Subject: Arm for our arc welding cells

Hello,

We supply machine builders who put together gas-shielded arc welding cells. They need a floor-standing six-axis arc welding robot arm that they can bolt into their own cells. We expect to take 300 a year, and we can pay about €9,000 for each arm with its torch, without the control cabinet.

It must carry 6 kg, with the centre of mass up to 150 mm in front of the tool face and 50 mm off its axis. Reach is 1,820 mm, to the nearest 10 mm, from the vertical axis to the wrist's pitch axis. The wrist must get 1.5 m out at every height from 500 to 1,500 mm above the floor, and the arm must turn through at least 300°. The three large joints need 140°/s and the wrist joints 250°/s. It should return to a taught point within ±0.1 mm from the same side.

The tool face is ISO 9409-1-63-4-M6. The floor has four M16 anchors on a 320 mm square, and the foot may cover 450 x 450 mm. The welding cable is 25 mm thick with a 13 mm power pin. It must not hang where it can snag on fixtures, and a torch that hits something must stop the arm. Our cabinet gives 200 V three-phase and 4,640 W.

The cells run two shifts, in spatter, grinding dust and splashes, so we ask for IP54. The whole thing must stay under 350 kg.

We understand that you mill, turn, weld, cut sheet, bend tube, print plastics and paint in house, and buy from moulders, foundries, die casters, forges, gear cutters and heat treaters.

Regards,
Purchasing, cell components

# The design

## What a stretched arm with 6 kg asks

The worst case is the arm held straight out. I take estimated link masses of 39 kg for the lower arm, 24 for the elbow, 17 for the forearm and 6 for the wrist, plus the 6 kg load.

- About the shoulder: (39 × 0.38 + 24 × 0.85 + 17 × 1.27 + 6 × 1.68 + 6 × 1.88) × 9.81 ≈ 770 N m.
- About the vertical axis, whose bearings lie 182 mm further back: 770 + 92 × 0.182 × 9.81 ≈ 930 N m of tilting.
- Inertia about the vertical axis is about 120 kg m². At 160°/s (2.79 rad/s) that is ½ × 120 × 2.79² ≈ 470 J for the end stop.

## Link lengths and shoulder height

The shoulder stands 182 mm forward of axis 1. The lower arm is 768 mm long. Axis 5 lies 834 mm forward of axis 3 and 236 mm above it, so 867 mm away. Reach is 182 + 768 + 867 = 1,817 mm.

| Choice | Taken | Alternative, and why it loses |
|---|---|---|
| Shoulder height | 917 mm, on a 455 mm pedestal | Base on the floor: shoulder at 462 mm, so only 1,445 mm out at 1,500 mm height |
| Welding cable | Through a hollow axis 4, 54 mm clear | Over the elbow outside: snags, and swings with every roll |
| Wrist | Offset, carried on one side | Fork: a second cheek and a second bearing in line across a long casting |
| Motors 5 and 6 | In the forearm, with belts | On the wrist: 94 mm of motor to get past fixtures, and its cables bend with every pitch |
| Shoulder balance | None | Spring balancer: more parts and mass than a larger reducer 2, with which the drive holds the load |

The offset wrist has a price. Axis 6 lies 197 mm beside axis 4, so the load turns the forearm, and the welding cable has to cross over to the spindle's 50 mm bore.

## Six drives against their loads

| Axis | Static need, N m | Drive rated / peak, N m | Motor and ratio | Motor speed at full joint speed |
|---|---|---|---|---|
| 1 | none | 490 / 1,225 | 2 kW, 123 | 3,280 rpm at 160°/s |
| 2 | 770 | 784 / 1,960 | 2 kW, 129 | 3,440 rpm at 160°/s |
| 3 | 220 | 320 / 960 | 1 kW, 126 | 3,360 rpm at 160°/s |
| 4 | 42 | 50 / 150 | 400 W, 57.5 | 2,875 rpm at 300°/s |
| 5 | 20 | 33 / 95 | 200 W, 75 | 3,750 rpm at 300°/s |
| 6 | 3 | 14 / 42 | 200 W, 40 | 3,330 rpm at 500°/s |

Axis 4 has the least obvious load: 59 N × 0.35 m for the payload, 59 N × 0.16 m for the wrist and 167 N × 0.07 m for the forearm.

Axes 1 to 3 use bought cycloidal reducers, whose main bearings also carry the links. Axis 1's reducer is hollow for the cables and driven by a spur pair of 87 and 26 teeth. Axis 4 has a spur pair and a hypoid set round its hollow shaft. Axis 5 has a hollow strain wave reducer, and the drive of axis 6 passes through it on a 15 mm shaft to a second hypoid set.

## Gears with unground flanks

Grinding flanks is dear at 300 sets a year, so the spur gears are hobbed and case-hardened, and only their bores are ground. The teeth are cut thin to leave room for distortion. On axis 1 the mesh has up to 0.24 mm of play. At 87 mm radius and through 36.75 to 1, that is 0.14 mm at full reach. A point approached from one side should find the same flank, but no weight presses axis 1 onto it, so the repeatability test must show that. On reversal the play shows.

## Iron up to the elbow, aluminium from there on

The price rules out metal moulds for large castings at this volume. Sand casting with cores gives hollow links from cheap patterns. It asks for draft, and for milling wherever something seats.

| Pieces | Material | Process |
|---|---|---|
| Pedestal: tube 295 x 10, two 25 mm plates | S235 | Sawn, plasma-cut, welded; top ground |
| Base, turret, lower arm | Ductile iron | Sand cast, milled |
| Elbow housing | A356, T6 | Sand cast, heat-treated, milled |
| Forearm, wrist body, gear cases, drum and motor covers | A356 | Sand cast, milled |
| Wrist plate | 6061-T6 | Milled |
| Spur gears | 16MnCr5 | Turned, hobbed, case-hardened |
| Hollow shaft, spindle, axis 6 shaft | 42CrMo4 | Turned |
| Tool flange | C45 | Turned |
| Axis 5 pulley, conduit sleeve | 6061-T6 | Turned |
| Clamp ring, connector plate, brackets | S235 | Laser-cut |
| Belt and cheek covers | 5052 | Laser-cut |
| Axis 1 stop | S355 | Milled from bar |
| Plugs, gaskets | NBR, foam | Die-cut |

The lower arm stays iron although it swings. Iron is more than twice as stiff as aluminium in the same section, and the arm's mass sits close to the shoulder. From the elbow on, every kilogram has a long lever, so those castings are aluminium.

## Stopping an arm that overruns

The controller stops axis 1 at ±165°. A steel blade in the base meets polyurethane pads on the turret one degree later. At peak torque the blow is 1,225 / 0.194 = 6.3 kN. The blade's neck is 23 x 14 mm and free for 41 mm, so it sees 6,300 × 41 / 1,234 ≈ 210 MPa, below the 355 MPa yield. A full-speed overrun bends it, and it is then renewed. That is meant to protect the castings and the reducer; whether the base's pocket and the turret's lug bear the bending force has still to be worked out.

Axes 2 and 3 have polyurethane buffers. Axes 4 to 6 have only the controller's limits.

## Cables through turning joints

The trunk winds once round the inside of the base with 930 mm free, rises through axis 1, and loops at axes 2 and 3. Split glands and clamps close round it, so no plug is threaded through them. Above the turret it wears a spatter sleeve. A separate wrist harness plugs on in the elbow's drum and runs between the hollow shaft and the conduit sleeve.

The torch is bought with a shock sensor, whose break contact lies in the stop circuit.

## Building it, and getting back in

1. Join reducer 1, gear case and turret, and set them on the base.
2. Add motors 1 and 2, reducer 2 and the lower arm.
3. Build the elbow on the bench, shim its hypoid set, and mount it.
4. Add forearm, wrist drives and the shimmed wrist; tension the belts.
5. Pull in the harnesses, close the covers, and fit the torch.
6. Set the robot on its pedestal.

Gauge pins through reamed holes set each axis to zero. The belts are reached by removing sheet covers.

## Check against the request

| Target | Verdict |
|---|---|
| 6 kg | Met in static torque by estimated masses, without the welding cable's weight, on every axis but 2; missed on that one, which has only 14 N m spare, and the cable can use that up. The motor has 9.55 × 129 = 1,232 N m before losses, so it is reducer 2 that must go up a size, still to be chosen with the cable and the thicker elbow neck weighed; its seats, the barrel round them and the price grow too, and the arm's stop lug, about 4 mm clear of that barrel, must move out |
| Reach 1,820 mm to the nearest 10 | Met: 1,817 mm |
| 1.5 m out, 500 to 1,500 mm high | Met: 1,709 mm at the worst height |
| Turn 300° | Met: 330° |
| 140 and 250°/s | Met: 160, and 300 or more |
| ±0.1 mm | To be tested |
| Tool face ISO 9409-1-63-4-M6 | Met: 63 mm circle, M6 threads, 40 mm recess, 6 mm pin, and 80 mm outside over the front 7 mm. A flange 122 mm wide right to its face would shut out tools that centre on the outside, so only a 3 mm collar behind keeps that width, for the gauge pin |
| Floor anchors | Met: four 18 mm holes on a 320 mm square |
| Foot 450 mm | Met: 400 mm |
| 25 mm cable, 13 mm pin, no snagging | Fits, smallest bore on its way 40 mm, in the tool flange; the crossing at the wrist is to be tested. That it can't snag isn't shown: it lies open along the lower arm and the forearm's beam, and its clamps and wrist guide must still be drawn |
| Stop on torch collision | Provided; to be tested |
| 200 V, 4,640 W | The motors suit 200 V. The power isn't shown: four fifths of the 5.8 kW installed is a guess, and already takes all 4,640 W; short peaks are higher. The draw over a welding cycle, with losses, must be worked out and the controller's power limit set to suit |
| IP54 | Seals and gaskets provided; to be tested |
| Under 350 kg | Met: 272 kg estimated; the heavier link masses used above give about 305 kg |
| €9,000 | Not costed; to be priced before release |

Trade-offs that I accept, save where I name a change or an open point:

- At axis 2's peak torque, the tilting on reducer 1 is estimated at up to 2,560 N m. That is above its 2,450 for normal moves, though below its 4,900 for emergencies. So the controller's limit for axis 2 must come down to 1,600 N m in normal moves, with the larger reducer too: 2,560 − 360 = 2,200 N m of tilting, which leaves a tenth for the estimate. The model's drive data still say 1,960, and the buyer, whose cabinet it is, has yet to be asked.
- The wrist harness bends tighter than is usual and is a wear part, whose life a flexing test must show; if it is short, the drum's loop must be widened. The trunk can't be parted at axes 1 to 3, so it is renewed whole.
- The axis 6 pinion bearings are estimated at 6,900 h at rated torque and full speed, which is 431 days of two eight-hour shifts. Life under the real cycle must be worked out, and larger bearings fitted if it falls short.
- The elbow's neck is estimated at 155 MPa at peak torque, which is why that casting needs T6. Even then it yields at about 165 MPa and tires far below that, so the neck must be thickened until repeated peaks stay within its fatigue strength, or it may crack and drop the forearm; how thick, and where there is room beside the drum's gland and the gear case, has still to be worked out, and the added mass loads axis 2. The model below still misses this strength, lacks the larger reducer 2 with the moved stop lug, and can't be released before all of that is made.

design.py (build123d, millimetres) builds the pieces and their assembly, and ends with product, the parts list, where each made piece names the folder of its shop programs. Its other words: bodies: what moves as one, the first standing still; joins: how the copies of a body hold; joints: a tree, each at 0 in the pose drawn; flexible: thin and springy; couples: gears, screws, belts and cables; order: each copy with the way it comes from, and how far; show: about six seconds of the product at work; stands: false if it is held, hung or bolted down; mounted: what a wall, door or bench holds; in_place: wound, tied or threaded where it sits; yearly: how many are made in a year; spec: the ratings, loads, sizes and flows of such a product; drives: what moves each axis; tools: tool points with their payload; unit: two parts of one bought reducer or screw; harnesses: wires and cables with their ends, holds and runs, cut to length; tolerances: datums, sizes and fits that matter, by piece. Part 1 of 5:

FILE: design.py
"""Six-axis arc welding robot on a pedestal: 6 kg, 1820 mm reach, hollow forearm, offset wrist."""

import math
from collections import namedtuple
from functools import cache

from build123d import *


# ---------------------------------------------------------------- axes
PEDESTAL_H = 455
SHOULDER_Y, SHOULDER_Z = 182, 917  # axis 2
ARM_L = 768  # axis 2 to axis 3
ELBOW_UP = 236  # axis 3 to axis 4
FOREARM_L = 834  # axis 3 to axis 5
WRIST_X, WRIST_UP = 197, 54  # axis 6 beside axis 4, and above axis 5
WRIST_PITCH = 30
DRAFT = 1.5  # on walls that leave green sand
LEAD_IN, REAM_ROOM = 0.5, 0.5
EDGE_BREAK = 0.5  # on the rims of milled faces that a hand meets
SLIP, WIDE_SLIP, TIGHT = 0.04, 0.1, 0.02  # off a pilot that slides in; off a large one; off the seat of a pressed bearing

X, Y, Z, O = Vector(1, 0, 0), Vector(0, 1, 0), Vector(0, 0, 1), Vector(0, 0, 0)
CUT = Mode.SUBTRACT
PITCH = {3: 0.5, 4: 0.7, 5: 0.8, 6: 1, 8: 1.25, 10: 1.5, 12: 1.75, 16: 2}
CLEAR = {3: 3.4, 4: 4.5, 5: 5.5, 6: 6.6, 8: 9, 10: 11, 12: 13.5, 16: 18}
HEAD = {3: (5.5, 2.5), 4: (7, 3), 5: (8.5, 4), 6: (10, 5), 8: (13, 6), 10: (16, 8), 12: (18, 10), 16: (24, 14)}  # head, key
SUNK = {3: (6.72, 1.66), 4: (8.96, 2.23)}  # ISO 10642 countersinks: across, deep
FINE = 1.5  # pitch of glands, plugs and fittings
ZERO_PIN, WRIST_ZERO_PIN = 8, 5  # with an axis at 0, a gauge pin passes reamed holes in both of its links

# Machined holes: way points out of the mouth. Kinds: drill, tap, ream (each blind or "... through"), sink, countersink, seat.
Holes = namedtuple("Holes", "kind way at d depth pitch", defaults=[None])


# ---------------------------------------------------------------- features
def facing(at, way, across=None):
    """The plane through a point that looks along way."""
    way = Vector(way).normalized()
    across = Vector(across) if across is not None else Y if abs(way.X) > 0.9 else X
    return Plane(Vector(at), x_dir=across - way * across.dot(way), z_dir=way)


def on(at, way, across=None):
    return Location(facing(at, way, across))


def circle(at, way, pcd, count, start=0):
    """The points of a bolt circle."""
    return [facing(at, way).from_local_coords(polar(pcd / 2, start + 360 * k / count)) for k in range(count)]


def polar(r, angle, centre=(0, 0)):
    return centre[0] + r * math.cos(math.radians(angle)), centre[1] + r * math.sin(math.radians(angle))


def seated(frame, holes, lift=0, across=None):
    """A place over each of the holes, lift above its mouth."""
    return [frame * on(Vector(p) + holes.way * lift, holes.way, across) for p in holes.at]


def outline(corners):
    """A sketch through corners (u, v) or (u, v, radius)."""
    if sum(a[0] * b[1] - a[1] * b[0] for a, b in zip(corners, [*corners[1:], corners[0]])) < 0:
        corners = corners[::-1]
    with BuildSketch() as sketch:
        Polygon(*[c[:2] for c in corners], align=None)
        for u, v, radius in (c for c in corners if len(c) == 3):
            fillet(sketch.vertices().sort_by_distance((u, v, 0))[0], radius)
    return sketch.sketch


def panel(u0, u1, v0, v1, radius=0):
    return outline([(u, v, radius) if radius else (u, v) for u, v in ((u0, v0), (u1, v0), (u1, v1), (u0, v1))])


def lobes(a, ra, b, rb):
    """Two circles and the tangents between them."""
    heading, opening = math.degrees(math.atan2(b[1] - a[1], b[0] - a[0])), math.degrees(math.acos((ra - rb) / math.dist(a, b)))
    with BuildSketch() as sketch:
        with BuildLine():
            ThreePointArc(*[polar(rb, heading + t, b) for t in (-opening, 0, opening)])
            ThreePointArc(*[polar(ra, heading + t, a) for t in (opening, 180, -opening)])
            for t in (opening, -opening):
                Line(polar(ra, heading + t, a), polar(rb, heading + t, b))
        make_face()
    return sketch.sketch


def prism(sketch, way, start, end, mode=Mode.ADD, edge=(0, 0), bevel=(0, 0), draft=0):
    """Extrudes a sketch along X (drawn in y, z), Y (x, z) or Z (x, y); edge rounds its first and its last rim, and bevel chamfers them."""
    plane = facing(way * start, -Y if way == Y else way)
    with BuildPart() as lump:
        extrude(plane * sketch, amount=abs(end - start), dir=way * math.copysign(1, end - start), taper=draft)
        for level, radius, width in zip((start, end), edge, bevel):
            rim = [e for e in lump.edges() if all(abs((e @ t).dot(way) - level) < 1e-4 for t in (0, 0.5))]
            if radius:
                fillet(rim, radius)
            elif width:
                chamfer(rim, width)
    add(lump.part, mode=mode)


def turned(profile, at=O, way=Z, mode=Mode.ADD):
    """Revolves a profile of (radius, height) about a line."""
    plane = facing(at, way)
    revolve(Plane(plane.origin, x_dir=plane.x_dir, z_dir=-plane.y_dir) * outline(profile), Axis(plane.origin, way), mode=mode)


def rod(d, start, end, at=O, way=Z, mode=Mode.ADD, bore=0):
    turned([(bore / 2, start), (d / 2, start), (d / 2, end), (bore / 2, end)], at, way, mode)


def stepped(start, steps, inside=False, lead=LEAD_IN):
    """The (radius, height) line of a shaft or bore of steps (diameter, up to), with a lead-in at each end and outer corner."""
    line, side = [], lead if inside else -lead
    for k, (d, end) in enumerate(steps):
        free = [not 0 <= n < len(steps) or (steps[n][0] - d) * side / lead > 4 * lead for n in (k - 1, k + 1)]
        line += [(d / 2 + side, start), (d / 2, start + lead)] if free[0] else [(d / 2, start)]
        line += [(d / 2, end - lead), (d / 2 + side, end)] if free[1] else [(d / 2, end)]
        start = end
    return line


Round = namedtuple("Round", "start outside inside", defaults=[()])  # a turned piece, by its steps


def lathed(shape):
    bore = stepped(shape.start, shape.inside, True) or [(0, shape.start), (0, shape.outside[-1][1])]
    turned(stepped(shape.start, shape.outside) + bore[::-1])


def core_drill(holes):
    return round(holes.d - (holes.pitch or PITCH[holes.d]), 2)


def machined(*sets):
    """Cuts sets of holes into the part that is being built."""
    for h in sets:
        r, floor = h.d / 2, -h.depth
        wall = [(r, 0), (r, floor)]
        if h.kind == "tap":
            wall += [(core_drill(h) / 2, floor), (core_drill(h) / 2, floor - 2 * (h.d - core_drill(h)))]
        elif h.kind == "ream":
            wall += [(r - 0.1, floor), (r - 0.1, floor - REAM_ROOM)]
        elif h.kind == "seat":
            wall = [(r + LEAD_IN, 0), (r, -LEAD_IN), (r, floor)]
        elif h.kind == "countersink":
            wall = [(r, 0), (r + floor, floor)]
        with BuildPart() as tool:
            turned([(0, 0), *wall, (0, wall[-1][1])])
        with Locations(*seated(Location(), h)):
            add(tool.part, mode=CUT)


def below(holes, drop, kind, d, depth, pitch=None):
    """Holes in line with others, whose mouths lie drop deeper."""
    return Holes(kind, holes.way, [Vector(p) - holes.way * drop for p in holes.at], d, depth, pitch)


FOAM_T, FOAM_GAP, RUBBER_T, RUBBER_GAP = 3, 2, 1, 0.8  # gaskets, free and fitted: foam on cast faces, rubber on milled ones


def screw_pads(threads):
    """Cast pads that a cover is screwed down on, so that its foam gasket keeps its height."""
    for p in threads.at:
        rod(2 * threads.d, -FOAM_GAP, 0, p, threads.way)


def gasket(rim, windows, screws, hole, thickness):
    with BuildPart() as sheet:
        with BuildSketch():
            add(rim)
            add(windows, mode=CUT)
            with Locations(*screws):
                Circle(hole / 2, mode=CUT)
        extrude(amount=thickness)
    return sheet.part


Gear = namedtuple("Gear", "module teeth start end")
BACKLASH = {1: 0.06, 2: 0.12}  # off each tooth, by module: the flanks are not ground, so this takes their growth in hardening


def toothed(gear):
    """Cuts 20 degree involute gaps into a blank, with a tooth on +x."""
    pitch_r = gear.module * gear.teeth / 2
    base_r, root_r, tip_r = pitch_r * math.cos(math.radians(20)), pitch_r - 1.25 * gear.module, pitch_r + 1.05 * gear.module
    involute = lambda r: math.tan(a := math.acos(min(base_r / r, 1))) - a
    flank = lambda r, side: polar(r, 180 / gear.teeth + side * math.degrees((math.pi / 2 + BACKLASH[gear.module] / gear.module) / gear.teeth + involute(r) - involute(pitch_r)))
    foot_r = max(base_r, root_r)
    with BuildSketch() as gap:
        with BuildLine():
            for side in (1, -1):
                ThreePointArc(flank(foot_r, side), flank(pitch_r, side), flank(tip_r, side))
                if foot_r > root_r:
                    Line(flank(root_r, side), flank(foot_r, side))
            Line(flank(root_r, 1), flank(root_r, -1))
            Polyline(flank(tip_r, 1), flank(tip_r + gear.module, 0), flank(tip_r, -1))
        make_face()
    gaps = [Pos(0, 0, gear.start) * Rot(0, 0, 360 * k / gear.teeth) * gap.face() for k in range(gear.teeth)]
    extrude(gaps, amount=gear.end - gear.start, dir=Z, mode=CUT)


def tip_d(gear):
    return gear.module * (gear.teeth + 2)


KEY = {11: (4, 4, 2.5, 1.8), 12: (4, 4, 2.5, 1.8), 15: (5, 5, 3, 2.3), 19: (6, 6, 3.5, 2.8), 24: (8, 7, 4, 3.3)}  # DIN 6885: width, height, depth in shaft, in hub


def keyway(bore, start, end):
    width, _, _, depth = KEY[bore]
    prism(panel(0, bore / 2 + depth, -width / 2, width / 2), Z, start, end, CUT)


def key_shape(shaft, middle, length):
    r = KEY[shaft][0] / 2
    return lobes((0, middle - length / 2 + r), r, (0, middle + length / 2 - r), r)


def keyseat(shaft, middle, length):
    prism(key_shape(shaft, middle, length), X, shaft / 2 - KEY[shaft][2], shaft / 2, CUT)


def polygon(across, sides):
    with BuildSketch() as sketch:
        RegularPolygon(across / 2, sides, major_radius=False, rotation=180 / sides)
    return sketch.sketch


# ---------------------------------------------------------------- standard parts
@cache
def make_cap_screw(d, length):
    head, key = HEAD[d]
    with BuildPart() as screw:
        turned([(0, -length), (d / 2, -length), (d / 2, 0), (head / 2, 0), (head / 2, d), (0, d)])
        prism(polygon(key, 6), Z, d / 2, d, CUT)
    return screw.part


@cache
def make_button_screw(d, length):
    with BuildPart() as screw:
        turned([(0, -length), (d / 2, -length), (d / 2, 0), (0.95 * d, 0), (0.95 * d, 0.1 * d), (0.75 * d, 0.38 * d), (0.42 * d, 0.55 * d), (0, 0.55 * d)])
        prism(polygon(0.6 * d, 6), Z, 0.2 * d, d, CUT)
    return screw.part


@cache
def make_countersunk_screw(d, length):
    with BuildPart() as screw:
        turned([(0, -length), (d / 2, -length), (d / 2, -0.62 * d), (1.12 * d, 0), (0, 0)])
        prism(polygon(0.62 * d, 6), Z, -0.4 * d, 0, CUT)
    return screw.part


@cache
def make_set_screw(d, length):
    with BuildPart() as screw:
        rod(d, -length, 0)
        prism(polygon(d / 2, 6), Z, -d / 2, 0, CUT)
    return screw.part


@cache
def make_dowel(d, length):
    with BuildPart() as pin:
        lathed(Round(0, [(d, length)]))
    return pin.part


@cache
def make_ring(bore, d, width):
    """A washer, or one ring of a ball bearing."""
    with BuildPart() as ring:
        rod(d, 0, width, bore=bore)
    return ring.part


@cache
def make_key(shaft, middle, length):
    _, height, depth, _ = KEY[shaft]
    with BuildPart() as key:
        prism(key_shape(shaft, middle, length), X, shaft / 2 - depth, shaft / 2 - depth + height)
    return key.part


@cache
def make_o_ring(bore, cord):
    with BuildPart() as ring:
        Torus((bore + cord) / 2, cord / 2)
    return ring.part


TAPER_BORE, TAPER_D, TAPER_T, TAPER_CUP, TAPER_CONE = 15, 35, 11.75, 10, 11  # ISO 355, 30202
SHIM_T = 0.5  # as drawn; each shim is picked from a range in steps of 0.02


@cache
def make_taper_cup():
    with BuildPart() as cup:  # its back on z = 0
        turned([(13.6, 0), (TAPER_D / 2, 0, 0.6), (TAPER_D / 2, TAPER_CUP), (15.9, TAPER_CUP)])
    return cup.part


@cache
def make_taper_cone():
    front = TAPER_T - TAPER_CONE
    with BuildPart() as cone:
        turned([(TAPER_BORE / 2, front), (10, front), (10, 1.5), (13.85, 1.5), (15.6, 9), (12.5, 9.7), (12.5, TAPER_T), (TAPER_BORE / 2, TAPER_T, 0.6)])
    return cone.part


@cache
def make_angular_outer_ring():
    with BuildPart() as ring:  # 7001, its back on z = 0
        turned([(10.6, 0), (14, 0, 0.3), (14, 8, 0.3), (12.6, 8)])
    return ring.part


@cache
def make_angular_inner_ring():
    with BuildPart() as ring:
        turned([(6, 0, 0.3), (8.6, 0), (8.6, 1), (10.8, 1), (12.3, 7), (9, 7), (9, 8), (6, 8, 0.3)])
    return ring.part


def make_grooved_outer_ring():
    with BuildPart() as ring:  # 6001
        turned([(11.6, 0), (14, 0), (14, 8), (11.6, 8), (11.6, 6), (12.5, 4, 2.4), (11.6, 2)])
    return ring.part


def make_grooved_inner_ring():
    with BuildPart() as ring:
        turned([(6, 0), (9, 0), (9, 2), (11.4, 2), (12.3, 4, 2.3), (11.4, 6), (9, 6), (9, 8), (6, 8)])
    return ring.part


def groove_cut(d, start, end):
    rod(d + 6, start, end, mode=CUT, bore=d)


@cache
def make_thin_nut():
    with BuildPart() as nut:  # ISO 4035 M12
        prism(polygon(18, 6), Z, 0, 6)
        rod(12, 0, 6, mode=CUT)
    return nut.part


DIAMOND_LAND = 1  # with its head SLIP under size, a pin of 8 takes up 0.2 of spacing either way, and one of 5 takes up 0.13


def make_diamond_pin(d, length, shank):
    with BuildPart() as pin:  # relieved along x
        lathed(Round(0, [(d + TIGHT, shank), (d - SLIP, length)]))
        for side in (1, -1):
            land = side * DIAMOND_LAND / 2
            prism(outline([(land, d / 2), (land, 0.48 * d), (side * 0.38 * d, 0), (land, -0.48 * d), (land, -d / 2), (side * d, -d / 2), (side * d, d / 2)]), Z, shank, length, CUT)
    return pin.part


def make_lip_seal(bore, d, width):
    r, rim = bore / 2, d / 2
    with BuildPart() as seal:
        turned([(r + 0.6, 0.5), (rim - 1.8, 0.5), (rim - 1.8, 0), (rim, 0), (rim, width), (rim - 1.8, width), (rim - 1.8, 1.8), (r + 2.2, 1.8), (r + 2.2, width - 1), (r, width - 1.5), (r, width - 3)])
    return seal.part


Gland = namedtuple("Gland", "thread bore flats height")
ARM_GLAND, DRUM_GLAND = Gland(32, 17, 36, 32), Gland(25, 10.5, 27, 14)
GLAND_THREAD_L = 6
BELL_R, BELL_L, BELL_FLARE = 55, 10, 3.5  # the mouth from which a moving loop leaves keeps it from bending tighter
CLAMP_L, CLAMP_W, CLAMP_H, CLAMP_SPAN = 58, 44, 32, 32  # of the harness on the lower arm
HARNESS_CLAMP_SINKS = Holes("sink", Z, [(0, side * CLAMP_SPAN / 2, CLAMP_H) for side in (1, -1)], 9.5, 6)


def bell_mouth(at, way):
    r = ARM_GLAND.bore / 2
    turned([(0, 0), (r + BELL_FLARE, 0), (r, -BELL_L, BELL_R), (r, -2 * BELL_L), (0, -2 * BELL_L)], at, way, CUT)


@cache
def make_gland(size):
    with BuildPart() as gland:
        turned([(0, -GLAND_THREAD_L), (size.thread / 2, -GLAND_THREAD_L), (size.thread / 2, size.height, 3), (0, size.height)])
        prism(polygon(size.flats, 6), Z, 0, 4)
        prism(polygon(size.flats, 6), Z, 6, min(size.height - 4, 16))
        rod(size.bore, -GLAND_THREAD_L, size.height, mode=CUT)
        if size == ARM_GLAND:
            bell_mouth(Z * size.height, Z)
    return gland.part


@cache
def make_harness_clamp():
    sinks = HARNESS_CLAMP_SINKS
    with BuildPart() as clamp:
        prism(panel(-CLAMP_L / 2, CLAMP_L / 2, -CLAMP_W / 2, CLAMP_W / 2, 7), Z, 0, CLAMP_H, edge=(0, 1))
        rod(ARM_GLAND.bore, -CLAMP_L / 2, CLAMP_L / 2, Z * CLAMP_H / 2, X, CUT)
        for way in (X, -X):
            bell_mouth(way * CLAMP_L / 2 + Z * CLAMP_H / 2, way)
        machined(sinks, below(sinks, sinks.depth, "drill through", CLEAR[5], CLAMP_H - sinks.depth))
    return clamp.part


Clip = namedtuple("Clip", "bore reach")  # reach: from the screw to the cable
TRUNK_CLIP, WRIST_CLIP, BRANCH_CLIP = Clip(22, 21), Clip(8.5, 13), Clip(6, 12)
CLIP_BAND, CLIP_W = 1.6, 12


@cache
def make_clip(size):
    with BuildPart() as clip:
        middle = (size.reach, 0, size.bore / 2 + CLIP_BAND)
        rod(size.bore + 2 * CLIP_BAND - 0.2, -CLIP_W / 2, CLIP_W / 2, middle, Y)
        prism(panel(-6, size.reach, -CLIP_W / 2, CLIP_W / 2), Z, 0, CLIP_BAND)
        rod(size.bore, -CLIP_W, CLIP_W, middle, Y, CUT)
        rod(CLEAR[5], 0, CLIP_BAND, mode=CUT)
    return clip.part


@cache
def make_screw_plug(thread, head, height):
    with BuildPart() as plug:
        lathed(Round(-8, [(thread, 0), (head, height)]))
        prism(polygon(thread / 2, 6), Z, height - 4, height, CUT)
    return plug.part


PORT_THREAD = (8, 10, 1)  # DIN 906 M8 x 1: diameter, depth, pitch


def grease_port(at, way, wall):
    """The thread of a flush plug, and its way through the wall."""
    return [Holes("tap", way, [at], *PORT_THREAD), Holes("drill through", way, [at], 7, wall)]


EYE_THREAD, EYE_THREAD_L = 12, 20.5


def make_lifting_eye():
    with BuildPart() as eye:  # DIN 580
        turned([(0, -EYE_THREAD_L), (EYE_THREAD / 2, -EYE_THREAD_L), (EYE_THREAD / 2, 0), (15, 0), (15, 5), (10, 10), (0, 10)])
        with Locations(on((0, 0, 27.3), X)):
            Torus(21, 6)
    return eye.part


# ---------------------------------------------------------------- servo motors: flange face on z = 0, shaft up, connectors toward -x, on the wrist motors toward -y
Motor = namedtuple("Motor", "frame length flange notch pilot pcd screw shaft shaft_l collar key rotor")
MAIN_MOTOR = Motor(146, 297, 14, 26, 130, 165, 10, 24, 58, 8, (33, 40), 76)  # axes 1 and 2
ELBOW_MOTOR = Motor(92, 237, 10, 18, 80, 100, 6, 19, 40, 4, (22, 28), 48)
ROLL_MOTOR = Motor(68, 207, 8, 13, 60, 75, 5, 11, 30, 8, (20, 16), 34)
WRIST_MOTOR = Motor(60, 94, 6, 11, 50, 70, 4, 11, 32, 3.5, (18, 25), 36)
PILOT_H = 3
CAP_L, CAP_FLATS = 66, 115  # encoder cap of the main motors
POWER_BOX, POWER_BOX_Z, POWER_BOX_OUT, ENCODER_PLUG_Z = 55, -148, 109, -270
PLUG_D, POWER_PLUG_L, ENCODER_PLUG_L = 38, 26, 32
Hood = namedtuple("Hood", "length height width plug_d plug_l plug_out plug_apart")
HOODS = {ELBOW_MOTOR: Hood(58, 79, 80, 18, 53, 66, 36), ROLL_MOTOR: Hood(87, 49, 40, 13, 55, 41, 22)}
END_BEVEL = 6  # round the back of the hooded motors
WRIST_SOCKETS = (30, 60)  # power and encoder, behind the flange
PLUG_THREADS, PLUG_THREAD_L = {MAIN_MOTOR: (32, FINE), ELBOW_MOTOR: (17, 1), ROLL_MOTOR: (12, 1)}, 7


def motor_sockets(m):
    """The power socket and the encoder's."""
    if hood := HOODS.get(m):
        way, at = Z, [(-hood.plug_out, side * hood.plug_apart / 2, hood.length - m.length) for side in (-1, 1)]
    else:
        way, at = -X, [(-POWER_BOX_OUT, 0, POWER_BOX_Z), (-CAP_FLATS / 2, 0, ENCODER_PLUG_Z)]
    return Holes("tap through", way, at, PLUG_THREADS[m][0], PLUG_THREAD_L + 2, PLUG_THREADS[m][1])


def motor_rooms(m):
    """Diameter, start and end of the magnets, the brake and the encoder."""
    return [(d, round(-m.length * a), round(-m.length * b)) for d, a, b in ((m.rotor, 0.54, 0.14), (round(0.72 * m.frame), 0.75, 0.6), (round(0.5 * m.frame), 0.95, 0.82))]


def motor_holes(m):
    return Holes("drill through", -Z, circle((0, 0, -m.flange), Z, m.pcd, 4, 45), CLEAR[m.screw], m.flange)


@cache
def make_motor_stator(m):
    half, inner = m.frame / 2, m.frame / 2 - m.notch
    quarter = [(half, inner, 2), (inner, inner, 3), (inner, half, 2)]
    with BuildPart() as case:
        prism(panel(-half, half, -half, half, 4), Z, -m.flange, 0)
        section = [(u * c - v * s, u * s + v * c, r) for c, s in ((1, 0), (0, 1), (-1, 0), (0, -1)) for u, v, r in quarter]
        prism(outline(section), Z, -m.length + CAP_L * (m == MAIN_MOTOR), -m.flange)
        lathed(Round(-1, [(m.pilot - (WIDE_SLIP if m == MAIN_MOTOR else SLIP), PILOT_H)]))
        if m == MAIN_MOTOR:
            prism(polygon(CAP_FLATS, 8), Z, -m.length, CAP_L - m.length, edge=(2, 0))
            prism(panel(-POWER_BOX / 2, POWER_BOX / 2, POWER_BOX_Z - POWER_BOX / 2, POWER_BOX_Z + POWER_BOX / 2, 2), X, -POWER_BOX_OUT, -half)
        if m == WRIST_MOTOR:
            for z, length, width in zip(WRIST_SOCKETS, (10.4, 16.4), (7.4, 5.8)):
                prism(panel(-width / 2, width / 2, -z - length / 2, -z + length / 2), Y, -half, 6 - half, CUT)
        if hood := HOODS.get(m):
            prism(panel(-hood.height, 0, -hood.width / 2, hood.width / 2, 3), Z, -m.length, hood.length - m.length)
            with BuildPart(mode=Mode.INTERSECT):
                for to, draft in ((PILOT_H, 0), (-m.length, 30)):
                    prism(panel(-hood.height, half, -half, half), Z, END_BEVEL - m.length, to, draft=draft)
            machined(below(motor_holes(m), m.flange - m.length, "sink", HEAD[m.screw][0] + 2, hood.length))  # way for the driver
        machined(motor_holes(m), *([motor_sockets(m)] if m in PLUG_THREADS else []))
        for d, start, end in motor_rooms(m):
            rod(d + 1, start - 0.5, end + 0.5, mode=CUT)
        rod(m.shaft + 4.1, motor_rooms(m)[2][1], PILOT_H, mode=CUT)
    return case.part


@cache
def make_motor_rotor(m):
    with BuildPart() as rotor:
        lathed(Round(motor_rooms(m)[2][1] + 2, [(m.shaft + 4, m.collar), (m.shaft - 0.01, m.shaft_l)]))
        rod(*motor_rooms(m)[0])
        keyseat(m.shaft, *m.key)
        if m in SHAFT_ENDS:
            machined(SHAFT_ENDS[m])
    return rotor.part


SHAFT_ENDS = {m: Holes("tap through", Z, [(0, 0, m.shaft_l)], d, depth) for m, d, depth in ((MAIN_MOTOR, 8, 19), (ELBOW_MOTOR, 6, 16))}
FLANGE_CORD, FLANGE_STEP = 1.5, 1.15


def ring_step(at, way, m):
    """The room of the O-ring round a motor's pilot."""
    return Holes("sink", way, [at], m.pilot + 4, FLANGE_STEP)


@cache
def make_motor_brake(m):
    d, start, end = motor_rooms(m)[1]
    with BuildPart() as brake:
        rod(d + 1, start - 0.5, end + 0.5, bore=m.shaft + 5)
        rod(d + 2, end - 4, end - 2, mode=CUT, bore=0.8 * d)  # the lining, between armature and end plate
    return brake.part


@cache
def make_motor_encoder(m):
    d, start, end = motor_rooms(m)[2]
    with BuildPart() as encoder:
        lathed(Round(start - 0.5, [(d - 4, end - 3), (d + 1, end + 0.5)], [(m.shaft + 5, end + 0.5)]))
    return encoder.part


POWER_POLES, ENCODER_POLES = 6, 8  # so that neither plug enters the other's socket


@cache
def make_plug(m, d, length, poles):
    thread = PLUG_THREADS[m][0]
    with BuildPart() as plug:
        rod(thread, -PLUG_THREAD_L, 0)
        turned([(0, 0), (d / 2, 0), (d / 2, length, 2), (0, length)])
        rod(d + 1, 9, 10, mode=CUT, bore=d - 1)  # seam of the coupling nut
        machined(Holes("drill", -Z, circle((0, 0, -PLUG_THREAD_L), Z, thread / 2, poles), round(0.8 * thread / poles, 1), 5))  # contacts
    return plug.part


# ---------------------------------------------------------------- reducers: the flange seats on z = 0, the output looks up
Reducer = namedtuple("Reducer", "flange thick body depth pcd count screw out out_z out_pcd out_count out_screw bore ratio")
REDUCER_1 = Reducer(250.5, 24, 199, 28, 233, 14, 10, 166, 46, 134, 9, 12, 77, 36.75)  # hollow cycloidal, 100C class
REDUCER_2 = Reducer(189, 22, 160, 34, 174, 16, 8, 138, 44, 110, 15, 10, 41, 129)  # cycloidal, 80N class
REDUCER_3 = Reducer(159, 20, 133, 30, 146, 16, 6, 118, 41, 80, 12, 10, 33, 126)  # cycloidal, 42N class
REDUCER_5 = Reducer(115, 9, 90, 27.5, 102, 12, 4, 76, 21, 57, 12, 4, 36, 50)  # hollow strain wave, size 25
RECESS = 3  # the output's pilot in the next link
O_RING_Z, O_RING_CORD = -9, 2.5


def case_circle(r, at, way):
    return circle(at, way, r.pcd, r.count, 180 / r.count)


def output_circle(r, at, way):
    return circle(at, way, r.out_pcd, r.out_count, 90)


def case_holes(r):
    return Holes("drill through", Z, case_circle(r, (0, 0, r.thick), Z), CLEAR[r.screw], r.thick)


def output_holes(r):
    return Holes("tap through", Z, output_circle(r, (0, 0, r.out_z), Z), r.out_screw, 2 * r.out_screw)


def make_reducer_case(r):
    with BuildPart() as case:
        lathed(Round(-r.depth, [(r.body - WIDE_SLIP, 0), (r.flange, r.thick), (r.body - 2, r.out_z - RECESS - 2)], [(r.out + 0.6, 10 - r.depth), (r.out - 11.4, r.out_z - 22), (r.out + 0.6, r.out_z - RECESS - 2)]))
        if r == REDUCER_5:
            rod(r.body - 4, -r.depth - 2.5, -r.depth, bore=42.3)  # carries the input bearing
        rod(r.body, O_RING_Z - 1.7, O_RING_Z + 1.7, mode=CUT, bore=r.body - 4)
        machined(case_holes(r))
    return case.part


def make_reducer_output(r):
    with BuildPart() as carrier:  # runs in the case's two main bearings
        lathed(Round(1 - r.depth, [(r.out - SLIP, 9.7 - r.depth), (r.out - 12, r.out_z - 21.7), (r.out - WIDE_SLIP, r.out_z)], [(r.bore, r.out_z)]))
        if r in (REDUCER_2, REDUCER_3):
            rod(r.bore + 2, r.out_z - 6, r.out_z - 1)  # sealing cap
        if r == REDUCER_5:
            rod(52, -r.depth, 8 - r.depth, mode=CUT)
        machined(output_holes(r))
    return carrier.part


DRAW_SCREW_L = 45
draw_screw_lift = lambda m: DRAW_SCREW_L - 1.5 * SHAFT_ENDS[m].d


def make_input_gear(r, m, reach):
    """Keyed on the motor's shaft and drawn onto its collar by a screw, in the motor's frame; reach: from the motor's face to the output's."""
    with BuildPart() as gear:
        lathed(Round(m.collar, [(r.bore - 0.6, reach - 22), (r.bore - 14, reach - 6.5)]))
        rod(m.shaft, 0, m.shaft_l + 1, mode=CUT)
        keyway(m.shaft, 0, m.shaft_l)
        rod(CLEAR[SHAFT_ENDS[m].d], m.shaft_l, reach, mode=CUT)
        rod(HEAD[SHAFT_ENDS[m].d][0] + 1, m.shaft_l + draw_screw_lift(m), reach, mode=CUT)
    return gear.part


# ---------------------------------------------------------------- pedestal
PLATE, PLATE_T, PLATE_CORNER = 400, 25, 18
PLATE_BREAK = 1  # wide enough to clean up on a plasma-cut edge
TUBE_D, TUBE_WALL = 295, 10
WELD_FOOT, WELD_H = 12, 9
TUBE_L = PEDESTAL_H - 2 * PLATE_T
FOOT_BOLT_SQUARE, FOOT_DOWELS = 320, [(-132, 165), (132, -165)]
PLATE_OUTLINE = [(u * c - v * s, u * s + v * c) for c, s in ((1, 0), (0, 1), (-1, 0), (0, -1)) for u, v in ((PLATE / 2, PLATE / 2 - PLATE_CORNER), (PLATE / 2 - PLATE_CORNER, PLATE / 2))]
foot_square = lambda z: [(x * FOOT_BOLT_SQUARE / 2, y * FOOT_BOLT_SQUARE / 2, z) for x in (-1, 1) for y in (-1, 1)]
ANCHOR_HOLES = Holes("drill through", Z, foot_square(PLATE_T), CLEAR[16], PLATE_T)
ANCHOR_MOUTHS = below(ANCHOR_HOLES, 0, "countersink", ANCHOR_HOLES.d + 2 * EDGE_BREAK, EDGE_BREAK)
# The connector box covers the first corner of the foot: that bolt comes up through the top plate, into a square nut in the box's rebate.
PEDESTAL_BOLT_HOLE = Holes("drill through", Z, foot_square(PLATE_T)[:1], CLEAR[16], PLATE_T)
PEDESTAL_THREADS = Holes("tap through", Z, foot_square(PLATE_T)[1:], 16, PLATE_T)
PEDESTAL_DOWELS = Holes("ream", Z, [(*p, PLATE_T) for p in FOOT_DOWELS], 8, 16)
PEDESTAL_VENT = Holes("drill through", Z, [(0, 0, PLATE_T)], CLEAR[16], PLATE_T)


def plate_blank(broken=0):
    with BuildPart() as blank:
        prism(outline(PLATE_OUTLINE), Z, 0, PLATE_T, bevel=(broken, broken))
    return blank.part


def make_floor_plate():
    with BuildPart() as plate:
        add(plate_blank(PLATE_BREAK))
        machined(ANCHOR_HOLES, ANCHOR_MOUTHS, PEDESTAL_VENT)
    return plate.part


def make_top_plate():
    with BuildPart() as plate:
        add(plate_blank(PLATE_BREAK))
        machined(PEDESTAL_BOLT_HOLE, PEDESTAL_THREADS, PEDESTAL_DOWELS)
    return plate.part


FOOT_NUT_THREAD = Holes("tap through", Z, [(0, 0, 13)], 16, 13)


def make_foot_nut():
    with BuildPart() as nut:  # DIN 557
        prism(polygon(24, 4), Z, 0, FOOT_NUT_THREAD.depth)
        machined(FOOT_NUT_THREAD)
    return nut.part


@cache
def make_fillet_weld():
    with BuildPart() as bead:
        turned([(TUBE_D / 2, 0), (TUBE_D / 2 + WELD_FOOT, 0), (TUBE_D / 2, WELD_H)])
    return bead.part


def make_pedestal_tube():
    with BuildPart() as tube:
        with BuildSketch():
            Circle(TUBE_D / 2)
            Circle(TUBE_D / 2 - TUBE_WALL, mode=CUT)
        extrude(amount=TUBE_L)
    return tube.part


# ---------------------------------------------------------------- base, cast in one with its connector box: origin under the foot
FOOT, FOOT_T, FOOT_CORNER = 370, 20, 35
DATUM_L, DATUM_H, DATUM_OUT = 165, 7, 2  # strip along the foot's left edge
CONE_R0, CONE_R1, CONE_H, BASE_WALL = 158, 130, 217, 7
NECK_R, NECK_H, CARRIER_SEAT_Z, BASE_CEILING = 104, 230, 238, 218
FLUTE_W, FLUTE_FLOOR, FLUTE_Z = 62, 123, 128
BASE_WINDOW = (-92, 92, 61, 179, 14)
SLEEVE_D, SLEEVE_BORE, SLEEVE_FLANGE, SLEEVE_L = 56, 48, 82, 126  # the reducer's carrier covers the flange's rim
BOX_X0, BOX_X1, BOX_TOP, BOX_REAR, BOX_CORNER, BOX_WALL, BOX_FRAME = -171, 104, 207, -198, 16, 6, 13
LIP_Y = 2 - FOOT / 2
BOX_FRONT = [(-115, FOOT_T), (-80, BOX_TOP)]
REBATE_X, REBATE_Z, NOTCH_X, LIP_Z = -146, 38, -159, 3  # the rebate's wall keeps the foot nut from turning
GUARD_TOP, GUARD_KNEE = 269, 239
GUARD_REAR, STOP_REAR = -212, -217  # a wall stays behind the milled pocket of the stop
SWING_R, STOP_Y = 193, -200  # the gear case's lobe passes inside the guard
# The stop of axis 1 is screwed by its foot into a pocket of the guard, where its neck stands free for 41 under the blow. The drive's peak (6.3 kN)
# leaves it elastic; it yields at 16 kN, and an overrun at full speed (480 J) bends it by some 32 degrees at 23 kN or less. It is then renewed.
STOP_NECK, STOP_HEAD, STOP_T, STOP_H = 23, 44, 14, 33
STOP_DEPTH, STOP_FOOT, STOP_FOOT_H, STOP_SPAN, STOP_ROOT_R, STOP_HEEL_R = 42, 78, 18, 58, 6.5, 4.5
STOP_POCKET = (-STOP_FOOT / 2 - 0.2, STOP_FOOT / 2 + 0.2, STOP_Y - STOP_T / 2 - 0.5, 9 - SWING_R, STOP_HEEL_R - 0.4)
ZERO_1_Y, ZERO_1_BOSS = -153, 224
PANEL_T = 3
BATTERY_X, BATTERY_Z, BATTERY_W, BATTERY_H = -124, 141, 41, 66
POWER_X, SIGNAL_X, SOCKET_Z, SOCKET_W, SOCKET_H = -62, 0, 121, 39, 102
EARTH_X, GAS_X, PORT_Z = -113, -68, 33
BOARD_X, BOARD_Z, BOARD_W, BOARD_H, BOARD_T, STANDOFF = 72, 120, 38, 104, 1.6, 10
BOARD_HOLES = [(x, y) for x in (-15, 15) for y in (-48, 48)]
ENCODER_HEADERS, SIGNAL_HEADER, BATTERY_HEADER = [(-9, 38 - 9 * k) for k in range(6)], (-12, -21), (-5, -36)  # pin 1 of each
CUT_OUTS = [(BATTERY_X, BATTERY_Z, BATTERY_W, BATTERY_H), (POWER_X, SOCKET_Z, SOCKET_W, SOCKET_H), (SIGNAL_X, SOCKET_Z, SOCKET_W, SOCKET_H)]
socket_corners = lambda height: [(u, v * (height / 2 + 7)) for u in (-18, 18) for v in (-1, 1)]
PANEL_SCREWS = [*[(x, z) for x in (-118, -6) for z in (11, 198)], *[(x, z) for x in (-162, 37) for z in (48, 160)]]
BOARD_COVER, BOARD_COVER_SCREWS = (BOARD_X - 26, BOARD_X + 26, 18, 194), [(BOARD_X, 27), (BOARD_X, 186)]

FOOT_SPOTS = Holes("sink", Z, foot_square(FOOT_T)[1:], 28, 1)
CARRIER_SPOTS = Holes("sink", -Z, output_circle(REDUCER_1, (0, 0, BASE_CEILING - 1), -Z), 22, 1)
CARRIER_HOLES = Holes("drill through", Z, output_circle(REDUCER_1, (0, 0, CARRIER_SEAT_Z), -Z), CLEAR[REDUCER_1.out_screw], CARRIER_SEAT_Z - BASE_CEILING)
CARRIER_SEAT = Holes("seat", Z, [(0, 0, CARRIER_SEAT_Z + RECESS)], REDUCER_1.out, RECESS)
BASE_DOWELS = Holes("ream through", -Z, [(*p, 0) for p in FOOT_DOWELS], 8.02, FOOT_T)
BASE_CLIP = Holes("tap", -Y, [(0, 126, 86)], 5, 10)  # drill and driver reach it through the windows
# Bare spot faces, one for each earth wire: from the controller, of the screens, from the outside stud, and to the lower arm
EARTH_SPOTS = Holes("sink", -Y, [(-90, -142, 42), (BOARD_X, -142, 76), (-112, -128, 78), (-136, -128, 78)], 20, 2)
BASE_EARTH = below(EARTH_SPOTS, EARTH_SPOTS.depth, "tap", 6, 12)
EARTH_WASHER, EARTH_LUG_T = (6.4, 11, 0.7), 1  # toothed, under each ring lug
BOX_THREADS = Holes("tap", -Y, [(x, BOX_REAR - FOAM_GAP, z) for x, z in PANEL_SCREWS + BOARD_COVER_SCREWS], 5, 8.3)
STOP_THREADS = Holes("tap", Z, [(side * STOP_SPAN / 2, STOP_Y, GUARD_TOP - STOP_DEPTH) for side in (-1, 1)], 8, 14)
BREATHER_HOLE = Holes("tap through", -X, [(BOX_X0 - 1, -167, 56)], 12, BOX_WALL + 1, FINE)
BASE_ZERO = Holes("ream", Z, [(0, ZERO_1_Y, ZERO_1_BOSS)], ZERO_PIN, 12)
BASE_HOLES = [
    CARRIER_SPOTS, BASE_DOWELS, Holes("drill through", -Z, foot_square(0), CLEAR[16], FOOT_T), FOOT_SPOTS,
    CARRIER_SEAT, below(CARRIER_SEAT, RECESS, "seat", SLEEVE_FLANGE, 12), below(CARRIER_SEAT, RECESS + 12, "seat", SLEEVE_BORE + 4, 10),
    CARRIER_HOLES, BASE_CLIP, BOX_THREADS, STOP_THREADS, BREATHER_HOLE, BASE_ZERO]


def base_skin():
    with BuildPart() as skin:
        prism(panel(-FOOT / 2, FOOT / 2, -FOOT / 2, FOOT / 2, FOOT_CORNER), Z, 0, FOOT_T, draft=DRAFT)
        prism(panel(-FOOT / 2 - DATUM_OUT, -CONE_R0, -DATUM_L / 2, DATUM_L / 2), Z, 0, DATUM_H, draft=2 * DRAFT)
        turned([(0, FOOT_T), (CONE_R0, FOOT_T), (CONE_R1, CONE_H, 3), (NECK_R + 0.4, CONE_H, 3), (NECK_R, NECK_H), (92, NECK_H, 3), (91, CARRIER_SEAT_Z + RECESS), (0, CARRIER_SEAT_Z + RECESS)])
        for side in (1, -1):
            prism(panel(side * (FLUTE_FLOOR + 3), side * 190, -FLUTE_W / 2, FLUTE_W / 2, 18), Z, FLUTE_Z, CONE_H + 1, CUT, edge=(6, 0), draft=-2)
    return skin.part


def base_room():
    r0, r1 = CONE_R0 - BASE_WALL, CONE_R1 - BASE_WALL
    with BuildPart() as room:
        turned([(0, -30), (r0 - 3, -30), (r0, -3), (r0, FOOT_T), (r1 + 1, CONE_H - 10, 6), (NECK_R - 10, CONE_H - 10, 4), (NECK_R - 14, BASE_CEILING - 1, 4), (0, BASE_CEILING - 1)])
        for side in (1, -1):
            prism(panel(side * (FLUTE_FLOOR - BASE_WALL), side * 190, -FLUTE_W / 2 - 9, FLUTE_W / 2 + 9, 24), Z, FLUTE_Z - 8, CONE_H, CUT, edge=(10, 0))
        prism(lobes(BASE_CLIP.at[0][::2], 8, (0, CONE_H), 8), Y, BASE_CLIP.at[0][1], CONE_R0, CUT)  # rib for the harness clip
        prism(panel(*BASE_WINDOW), Y, -CONE_R0 - 4, -60)
    return room.part


def box_shell(inset, rear):
    (y0, z0), (y1, z1) = BOX_FRONT
    with BuildPart() as lump:
        prism(outline([(REBATE_X + inset, FOOT_T), (BOX_X1 - inset, FOOT_T), (BOX_X1 - inset, BOX_TOP - inset, BOX_CORNER - inset), (BOX_X0 + inset, BOX_TOP - inset, BOX_CORNER - inset),
                       (BOX_X0 + inset, REBATE_Z + inset), (REBATE_X + inset, REBATE_Z + inset, 2)]), Y, rear, 0)
        prism(outline([(y0 - inset, z0), (y1 - inset, z1), (0, z1), (0, z0)]), X, BOX_X0, BOX_X1, CUT)
    return lump.part


def box_windows():
    """As cast, so 3 or more clear of what stands in them."""
    return [outline([(-151, 188, 5), (-151, 56, 5), (-130, 56, 5), (-130, 21, 5), (-52, 21, 5), (-52, 56, 5), (27, 56, 5), (27, 188, 5)]),
            panel(BOARD_X - 22, BOARD_X + 22, BOARD_Z - 57, BOARD_Z + 57, 5)]


def connector_box():
    with BuildPart() as box:
        add(box_shell(0, BOX_REAR))
        prism(outline([(BOX_X0, LIP_Z, 12), (BOX_X1, LIP_Z, BOX_CORNER), (BOX_X1, REBATE_Z), (NOTCH_X, REBATE_Z), (NOTCH_X, 18), (BOX_X0, 18)]), Y, BOX_REAR, LIP_Y)
        prism(outline([(-112, BOX_TOP), (46, BOX_TOP), (69, GUARD_KNEE, 10), (69, GUARD_TOP, 5), (-131, GUARD_TOP, 5), (-131, GUARD_KNEE, 10)]), Y, GUARD_REAR, -132)
        prism(outline([(-52, BOX_TOP + 1), (-10, BOX_TOP + 1), (17, GUARD_KNEE - 8, 10), (17, GUARD_TOP), (-72, GUARD_TOP), (-72, GUARD_KNEE, 10)]), Y, STOP_REAR, GUARD_REAR)
        turned([(0, BOX_TOP + 8), (SWING_R, BOX_TOP + 8, 10), (SWING_R, GUARD_TOP + 5), (0, GUARD_TOP + 5)], mode=CUT)
        prism(lobes((0, ZERO_1_Y), 10, (0, -SWING_R), 10), Z, BOX_TOP, ZERO_1_BOSS)
        rod(30, -3, 0, BREATHER_HOLE.at[0], -X)
        add(box_shell(BOX_WALL, BOX_REAR + BOX_FRAME), mode=CUT)
        for window in box_windows():
            prism(window, Y, BOX_REAR, BOX_REAR + BOX_FRAME, CUT)
        screw_pads(BOX_THREADS)
    return box.part


def base_casting():
    with BuildPart() as base:
        add(base_skin())
        add(connector_box())
        add(base_room(), mode=CUT)
        for x, y, z in EARTH_SPOTS.at[:2]:
            prism(lobes((x, z), 9, (x, z - 18), 9), Y, y, -118)
        strap, bond = EARTH_SPOTS.at[2:]
        prism(lobes(strap[::2], 9, bond[::2], 9), Y, strap[1], -107)
    return base.part


def make_base():
    with BuildPart() as base:
        add(base_casting())
        prism(panel(*STOP_POCKET), Z, GUARD_TOP - STOP_DEPTH, GUARD_TOP, CUT)
        machined(*BASE_HOLES, EARTH_SPOTS, BASE_EARTH)
    return base.part


CABLE_SLEEVE = Round(-12, [(SLEEVE_FLANGE + 0.09, -0.2), (SLEEVE_D, SLEEVE_L)], [(SLEEVE_BORE, SLEEVE_L)])


def make_cable_sleeve():
    with BuildPart() as sleeve:
        lathed(CABLE_SLEEVE)
    return sleeve.part


# ---------------------------------------------------------------- connector plate, in the base's frame
PANEL_OUTLINE = [(BOX_X0, LIP_Z, 12), (44, LIP_Z, 8), (44, 18), (33, 18), (33, REBATE_Z), (44, REBATE_Z), (44, BOX_TOP - 1, 8), (BOX_X0, BOX_TOP - 1, BOX_CORNER),
                 (BOX_X0, REBATE_Z), (NOTCH_X, REBATE_Z), (NOTCH_X, 18), (BOX_X0, 18)]
PORT_THREADS = Holes("tap through", Z, [(x, PORT_Z, PANEL_T) for x in (EARTH_X, GAS_X)], 12, PANEL_T, 1)


def make_connector_plate():
    with BuildPart() as plate:
        with BuildSketch():
            add(outline(PANEL_OUTLINE))
            with Locations(*PANEL_SCREWS):
                Circle(CLEAR[5] / 2, mode=CUT)
            for x, z, width, height in CUT_OUTS:
                with Locations((x, z)):
                    RectangleRounded(width, height, 1.5, mode=CUT)
                    with Locations(*socket_corners(height)):
                        Circle(CLEAR[4] / 2, mode=CUT)
        extrude(amount=PANEL_T)
        machined(PORT_THREADS)
    return plate.part


def make_panel_gasket():
    x0, x1, z0, z1 = BOARD_COVER
    rim = outline([*PANEL_OUTLINE[:3], (x1, z0, 2), (x1, z1, 2), (x0 - 2, z1), *PANEL_OUTLINE[6:]])
    return gasket(rim, box_windows(), PANEL_SCREWS + BOARD_COVER_SCREWS, 2 * BOX_THREADS.d, FOAM_T)


def make_board_cover():
    with BuildPart() as cover:
        with BuildSketch():
            add(panel(*BOARD_COVER, 2))
            with Locations(*BOARD_COVER_SCREWS):
                Circle(CLEAR[5] / 2, mode=CUT)
            with Locations(*[(BOARD_X + x, BOARD_Z + z) for x, z in BOARD_HOLES]):
                Circle(CLEAR[3] / 2, mode=CUT)
        extrude(amount=PANEL_T)
    return cover.part


def make_encoder_board():
    with BuildPart() as board:
        with BuildSketch():
            Rectangle(BOARD_W, BOARD_H)
            with Locations(*BOARD_HOLES):
                Circle(1.6, mode=CUT)
        extrude(amount=BOARD_T)
    return board.part


@cache
def make_standoff():
    with BuildPart() as post:
        prism(polygon(5.5, 6), Z, 0, STANDOFF)
        rod(3, 0, STANDOFF, mode=CUT)
    return post.part


SOCKET_DEPTH, BATTERY_DEPTH, INSERT_RIM, CELL_L = 20, 56, 8, 50.3
socket_threads = lambda height: Holes("tap through", Z, [(u, v, 0) for u, v in socket_corners(height)], 4, INSERT_RIM)


SEAL_LAND = 2
POWER_FIELD, SIGNAL_FIELD, PIN_PITCH = (10, 4), (9, 2), (5.5, 7)
SHROUD_DEPTH = 12  # the cable's hood enters the socket, and seals on the floor of this groove
HOOD_THREADS = Holes("tap through", Z, [(0, v, PANEL_T) for v in (-40, 40)], 5, SHROUD_DEPTH)  # take the hood's two locking screws


def seal_frame(width, height):
    return panel(-width / 2 - SEAL_LAND, width / 2 + SEAL_LAND, -height / 2 - SEAL_LAND, height / 2 + SEAL_LAND, 2) - panel(-width / 2, width / 2, -height / 2, height / 2, 1.5)


@cache
def make_flat_seal(width, height):
    with BuildPart() as seal:
        prism(seal_frame(width, height), Z, -(RUBBER_T + RUBBER_GAP) / 2, (RUBBER_T - RUBBER_GAP) / 2)
    return seal.part


def panel_insert(width, height, depth):
    """The body of a unit that is screwed behind a cut-out, and fills it."""
    prism(panel(0.4 - width / 2, width / 2 - 0.4, 0.4 - height / 2, height / 2 - 0.4, 2), Z, -depth, PANEL_T)
    prism(panel(-23.5, 23.5, -height / 2 - 10.5, height / 2 + 10.5, 3), Z, -INSERT_RIM, 0)
    prism(seal_frame(width, height), Z, -RUBBER_GAP, 0, CUT)
    machined(socket_threads(height))


def socket_pins(rows, columns):
    return [(PIN_PITCH[0] * (c - (columns - 1) / 2), PIN_PITCH[1] * ((rows - 1) / 2 - r)) for r in range(rows) for c in range(columns)]


def make_socket(field, key):
    """key: where the hood's coding rib lies, so that it enters its own socket only, one way up."""
    with BuildPart() as socket:
        panel_insert(SOCKET_W, SOCKET_H, SOCKET_DEPTH)
        prism(panel(-15.5, 15.5, -48, 48, 5) - panel(-12.5, 12.5, -45, 45, 2) + panel(14, 17.3, key - 2, key + 2), Z, PANEL_T - SHROUD_DEPTH, PANEL_T, CUT)
        machined(Holes("drill", Z, [(u, v, PANEL_T) for u, v in socket_pins(*field)], 2, 8), HOOD_THREADS)
    return socket.part


def make_battery_box():
    with BuildPart() as box:
        panel_insert(BATTERY_W, BATTERY_H, BATTERY_DEPTH)
        prism(panel(-17, 17, -29, 29, 2), Z, -2, PANEL_T, CUT)
        prism(panel(-7, 7, -29.8, 29.8), Z, -2, -0.9, CUT)
        prism(seal_frame(*LID_SEAL), Z, -2 - RUBBER_GAP, -2, CUT)
        machined(CELL_BAYS)
    return box.part


LID_SEAL = (29, 53)

CELL_BAYS = Holes("sink", Z, [(0, v, -2) for v in (-17, 0, 17)], 14.7, CELL_L)


def make_battery_lid():
    with BuildPart() as lid:
        prism(panel(-16.9, 16.9, -28.9, 28.9, 2), Z, -2, -0.5)
        prism(outline([(-28.9, -2), (28.9, -2), (29.5, -1), (-29.5, -1)]), X, -6, 6)  # barbs
        prism(panel(-8, 8, 20, 21.5), Z, -0.5, PANEL_T)
    return lid.part


@cache
def make_cell():
    with BuildPart() as cell:
        lathed(Round(0, [(14.3, 49.1), (5.1, CELL_L)]))
    return cell.part


def make_gas_fitting():
    with BuildPart() as fitting:
        lathed(Round(-20, [(10, -11), (12, 0), (20, 14), (15, 22)]))
        prism(polygon(22, 6), Z, 0, 7)
        rod(6, -20, 22, mode=CUT)
    return fitting.part


def make_earth_stud():
    with BuildPart() as stud:
        lathed(Round(-28, [(6, -19), (12, 0), (22, 4)]))
        prism(polygon(6, 6), Z, 0, 4, CUT)
    return stud.part


STOP_FLANK = [(STOP_NECK / 2, 1.5, 8), (STOP_HEAD / 2, STOP_H - 5)]
STOP_SIDE = [(STOP_FOOT / 2, -STOP_DEPTH), (STOP_FOOT / 2, STOP_FOOT_H - STOP_DEPTH), (STOP_NECK / 2, STOP_FOOT_H - STOP_DEPTH, STOP_ROOT_R), *STOP_FLANK, (STOP_HEAD / 2, STOP_H)]
STOP_OUTLINE = STOP_SIDE + [(-u, *rest) for u, *rest in STOP_SIDE[::-1]]
STOP_HOLES = Holes("drill through", -Z, [(side * STOP_SPAN / 2, 0, -STOP_DEPTH) for side in (-1, 1)], CLEAR[STOP_THREADS.d], STOP_FOOT_H)


def make_axis_1_stop():
    with BuildPart() as stop:
        prism(outline(STOP_OUTLINE), Y, -STOP_T / 2, STOP_T / 2)
        heels = stop.edges().filter_by(Axis.Z).group_by(Axis.Y)[0].sort_by(Axis.X)
        fillet([heels[0], heels[-1]], STOP_HEEL_R)
        machined(STOP_HOLES)
    return stop.part


# ---------------------------------------------------------------- axis 1: origin on the turret's underside
TURRET_Z = 757
WHEEL_1, PINION_1 = Gear(2, 87, 3, 16), Gear(2, 26, 48, 68)
MOTOR_1_X = -WHEEL_1.module * (WHEEL_1.teeth + PINION_1.teeth) / 2
LOBE_R, CASE_H, CASE_LEDGE = 76, 71, 18
CASE_R = 130  # leaves a drafted wall round the reducer's flange
CASE_BAND, CASE_BAND_H = 2.5, 14  # milled round its top, where the turret's cast skirt goes over it
case_1_screws = lambda z: [p for p in circle((0, 0, z), -Z, REDUCER_1.pcd, REDUCER_1.count) if p.X > MOTOR_1_X]  # the pinion takes the place of one
WHEEL_1_Z, WHEEL_1_CIRCLE = 23, (86, 6)
CASE_POCKET = Holes("seat", -Z, [(0, 0, -CASE_H)], REDUCER_1.flange + 0.5, CASE_H - CASE_LEDGE)
DRAIN_SPOT = Holes("sink", -Z, [(-160, 0, -CASE_H)], 20, 1)
GEAR_CASE_HOLES = [
    CASE_POCKET, below(CASE_POCKET, CASE_POCKET.depth, "seat", REDUCER_1.body, CASE_LEDGE + 0.5),
    Holes("drill through", -Z, case_1_screws(-CASE_LEDGE), CLEAR[10], CASE_LEDGE),
    DRAIN_SPOT, below(DRAIN_SPOT, 1, "tap through", 12, 9, FINE)]


def gear_case_skin():
    with BuildPart() as skin:
        prism(lobes((0, 0), CASE_R, (MOTOR_1_X, 0), LOBE_R), Z, 0, -CASE_H, draft=1)
    return skin.part


def grease_sump():
    with BuildPart() as sump:  # under the pinion
        with BuildSketch(Plane.XY.offset(10 - CASE_H)) as plan:
            add(lobes((0, 0), CASE_R - 10, (MOTOR_1_X, 0), LOBE_R - 10))
            Circle(CASE_R + 3, mode=CUT)
            fillet([v for v in plan.vertices() if abs(Vector(v).length - CASE_R - 3) < 0.01], 5)
        extrude(amount=CASE_H + 10)
    return sump.part


def gear_case_top():
    return lobes((0, 0), CASE_R - CASE_BAND, (MOTOR_1_X, 0), LOBE_R - CASE_BAND)


def make_axis_1_gear_case():
    with BuildPart() as case:
        add(gear_case_skin())
        add(grease_sump(), mode=CUT)
        prism(lobes((0, 0), CASE_R + 1, (MOTOR_1_X, 0), LOBE_R + 1) - gear_case_top(), Z, 0, -CASE_BAND_H, CUT)
        machined(*GEAR_CASE_HOLES)
    return case.part


CENTRE_HUB_Z = -CASE_LEDGE - WHEEL_1_Z  # in the reducer's frame
WHEEL_1_BLANK = Round(0, [(100, WHEEL_1.start), (tip_d(WHEEL_1), WHEEL_1.end)], [(68, WHEEL_1.end)])
WHEEL_1_SINKS = Holes("sink", Z, circle((0, 0, WHEEL_1.end), Z, *WHEEL_1_CIRCLE), 11, 6.5)
WHEEL_1_HOLES = [WHEEL_1_SINKS, below(WHEEL_1_SINKS, 6.5, "drill through", CLEAR[6], 9.5), Holes("drill through", Z, circle((0, 0, WHEEL_1.end), Z, 128, 6, 30), 24, WHEEL_1.end)]
CENTRE_GEAR_THREADS = Holes("tap through", -Z, circle((0, 0, CENTRE_HUB_Z), Z, *WHEEL_1_CIRCLE), 6, 12)
PINION_1_BLANK = Round(MAIN_MOTOR.collar, [(40, PINION_1.start), (tip_d(PINION_1), PINION_1.end)], [(MAIN_MOTOR.shaft, MAIN_MOTOR.shaft_l + 0.5), (34, PINION_1.end)])


def make_centre_gear():
    with BuildPart() as gear:
        shoulder = -CASE_LEDGE - GEAR_ROOM_H
        lathed(Round(shoulder - 10, [(65, shoulder), (68 - SLIP, CENTRE_HUB_Z), (100, CENTRE_HUB_Z + 12), (REDUCER_1.bore - 0.6, 0)], [(SLEEVE_D + 3, 0)]))
        machined(CENTRE_GEAR_THREADS)
    return gear.part


def make_axis_1_gear():
    with BuildPart() as wheel:
        lathed(WHEEL_1_BLANK)
        toothed(WHEEL_1)
        machined(*WHEEL_1_HOLES)
    return wheel.part


def keyed_gear(blank, gear):
    with BuildPart() as wheel:
        lathed(blank)
        toothed(gear)
        keyway(blank.inside[0][0], blank.start, blank.inside[0][1])
    return wheel.part


def make_axis_1_pinion():
    return keyed_gear(PINION_1_BLANK, PINION_1)


# ---------------------------------------------------------------- turret
DISC_R, DISC_H, SKIRT_H, GEAR_ROOM_H, CENTRE_BOSS_H = 135, 53, 11, 41, 69
MOTOR_PAD, MOTOR_PAD_H = 153, 89
AXIS_2 = (SHOULDER_Y, SHOULDER_Z - TURRET_Z)
BARREL_R, BARREL_X0, BARREL_X1, MOTOR_2_X, REDUCER_2_X = 104, -14, 82, -22, 44
RIB_X0, RIB_REAR = 24, -98
RANGE_1, RANGE_2, RANGE_3, OVERRUN = (-165, 165), (-135, 80), (-81, 155), 1  # the controller's limits; a buffer meets its stop OVERRUN further on
Buffer = namedtuple("Buffer", "length width thick")
PAD, ELBOW_BUFFER, BUFFER_FOOT, BUFFER_SPAN = Buffer(30, 26, 12), Buffer(30, 26, 22), 4, 15  # the pads, of axis 1
SHOULDER_BUFFER = Buffer(36, 36, 40)  # takes the stretched arm at full speed (350 J) in 18 of its thickness, or 8 degrees; the arm is free for 10
DIP_R, DIP_Y, DIP_Z = 108, -45, 33  # the arm dips into the disc's rim as the rear buffer gives
PAD_R, PAD_UP = 194, 21  # from axis 1, and above the guard
LUG_2_ANGLE, LUG_2_R, LUG_2_HALF, LUG_2_TIP = 90, 126, 19, 49
BUFFER_TRACK_X, BUFFER_TRACK_R = LUG_2_TIP - 3, 159
ZERO_2 = polar(109, 215)  # from axis 2
ENTRY_R, ENTRY_SPAN, ENTRY_T, ENTRY_H = 30, 92, 6, 16  # closes the cable sleeve
BRACKET_2_ANGLE, BRACKET_2_R, BRACKET_SPAN, BRACKET_EYE, BRACKET_T = -10, 88, 20, (34, -25), 5
on_axis_2 = lambda x: Vector(x, *AXIS_2)
BARREL_RECESS, BARREL_RECESS_ANGLE = (30, 72, -6, 6, 2), 125  # a shallow flat behind the barrel's crown
BARREL_RECESS_SEAT = facing(on_axis_2(0), (0, *polar(1, BARREL_RECESS_ANGLE))).offset(BARREL_R - 1)


def motor_pilot(at, m, wall):
    """Bored through from the reducer's side, in line with its seat; the O-ring's step is cut from the motor's."""
    return Holes("sink", X, [at + X * wall], m.pilot, wall + 3), ring_step(at, -X, m)


def buffer_face(size, centre, angle, half, side, r):
    """A point of the plane in which the buffer on that side of a lug strikes, with the lug at angle."""
    return polar(half + size.thick - 1, angle + 90 * side, polar(r, angle, centre))


def pad_seat(side):
    """On the turret's lug, turned and leaning so that the pad meets the flank of the stop of axis 1 with its whole face."""
    angle, (u0, v0, _), (u1, v1) = 90 - side * (180 - RANGE_1[1] - OVERRUN), *STOP_FLANK
    out, slope = Vector(*polar(1, angle - 90 * side)), (u1 - u0) / (v1 - v0)
    on_flank = Vector(*polar(PAD_R, angle), PEDESTAL_H + GUARD_TOP + PAD_UP - TURRET_Z) - out * (u0 + slope * (PAD_UP - v0))
    return facing(on_flank, out + Z * slope, Z).offset(-PAD.thick)


def buffer_threads(seat, depth):
    return Holes("tap", seat.z_dir, [seat.from_local_coords((u * BUFFER_SPAN / 2, 0)) for u in (-1, 1)], 5, depth)
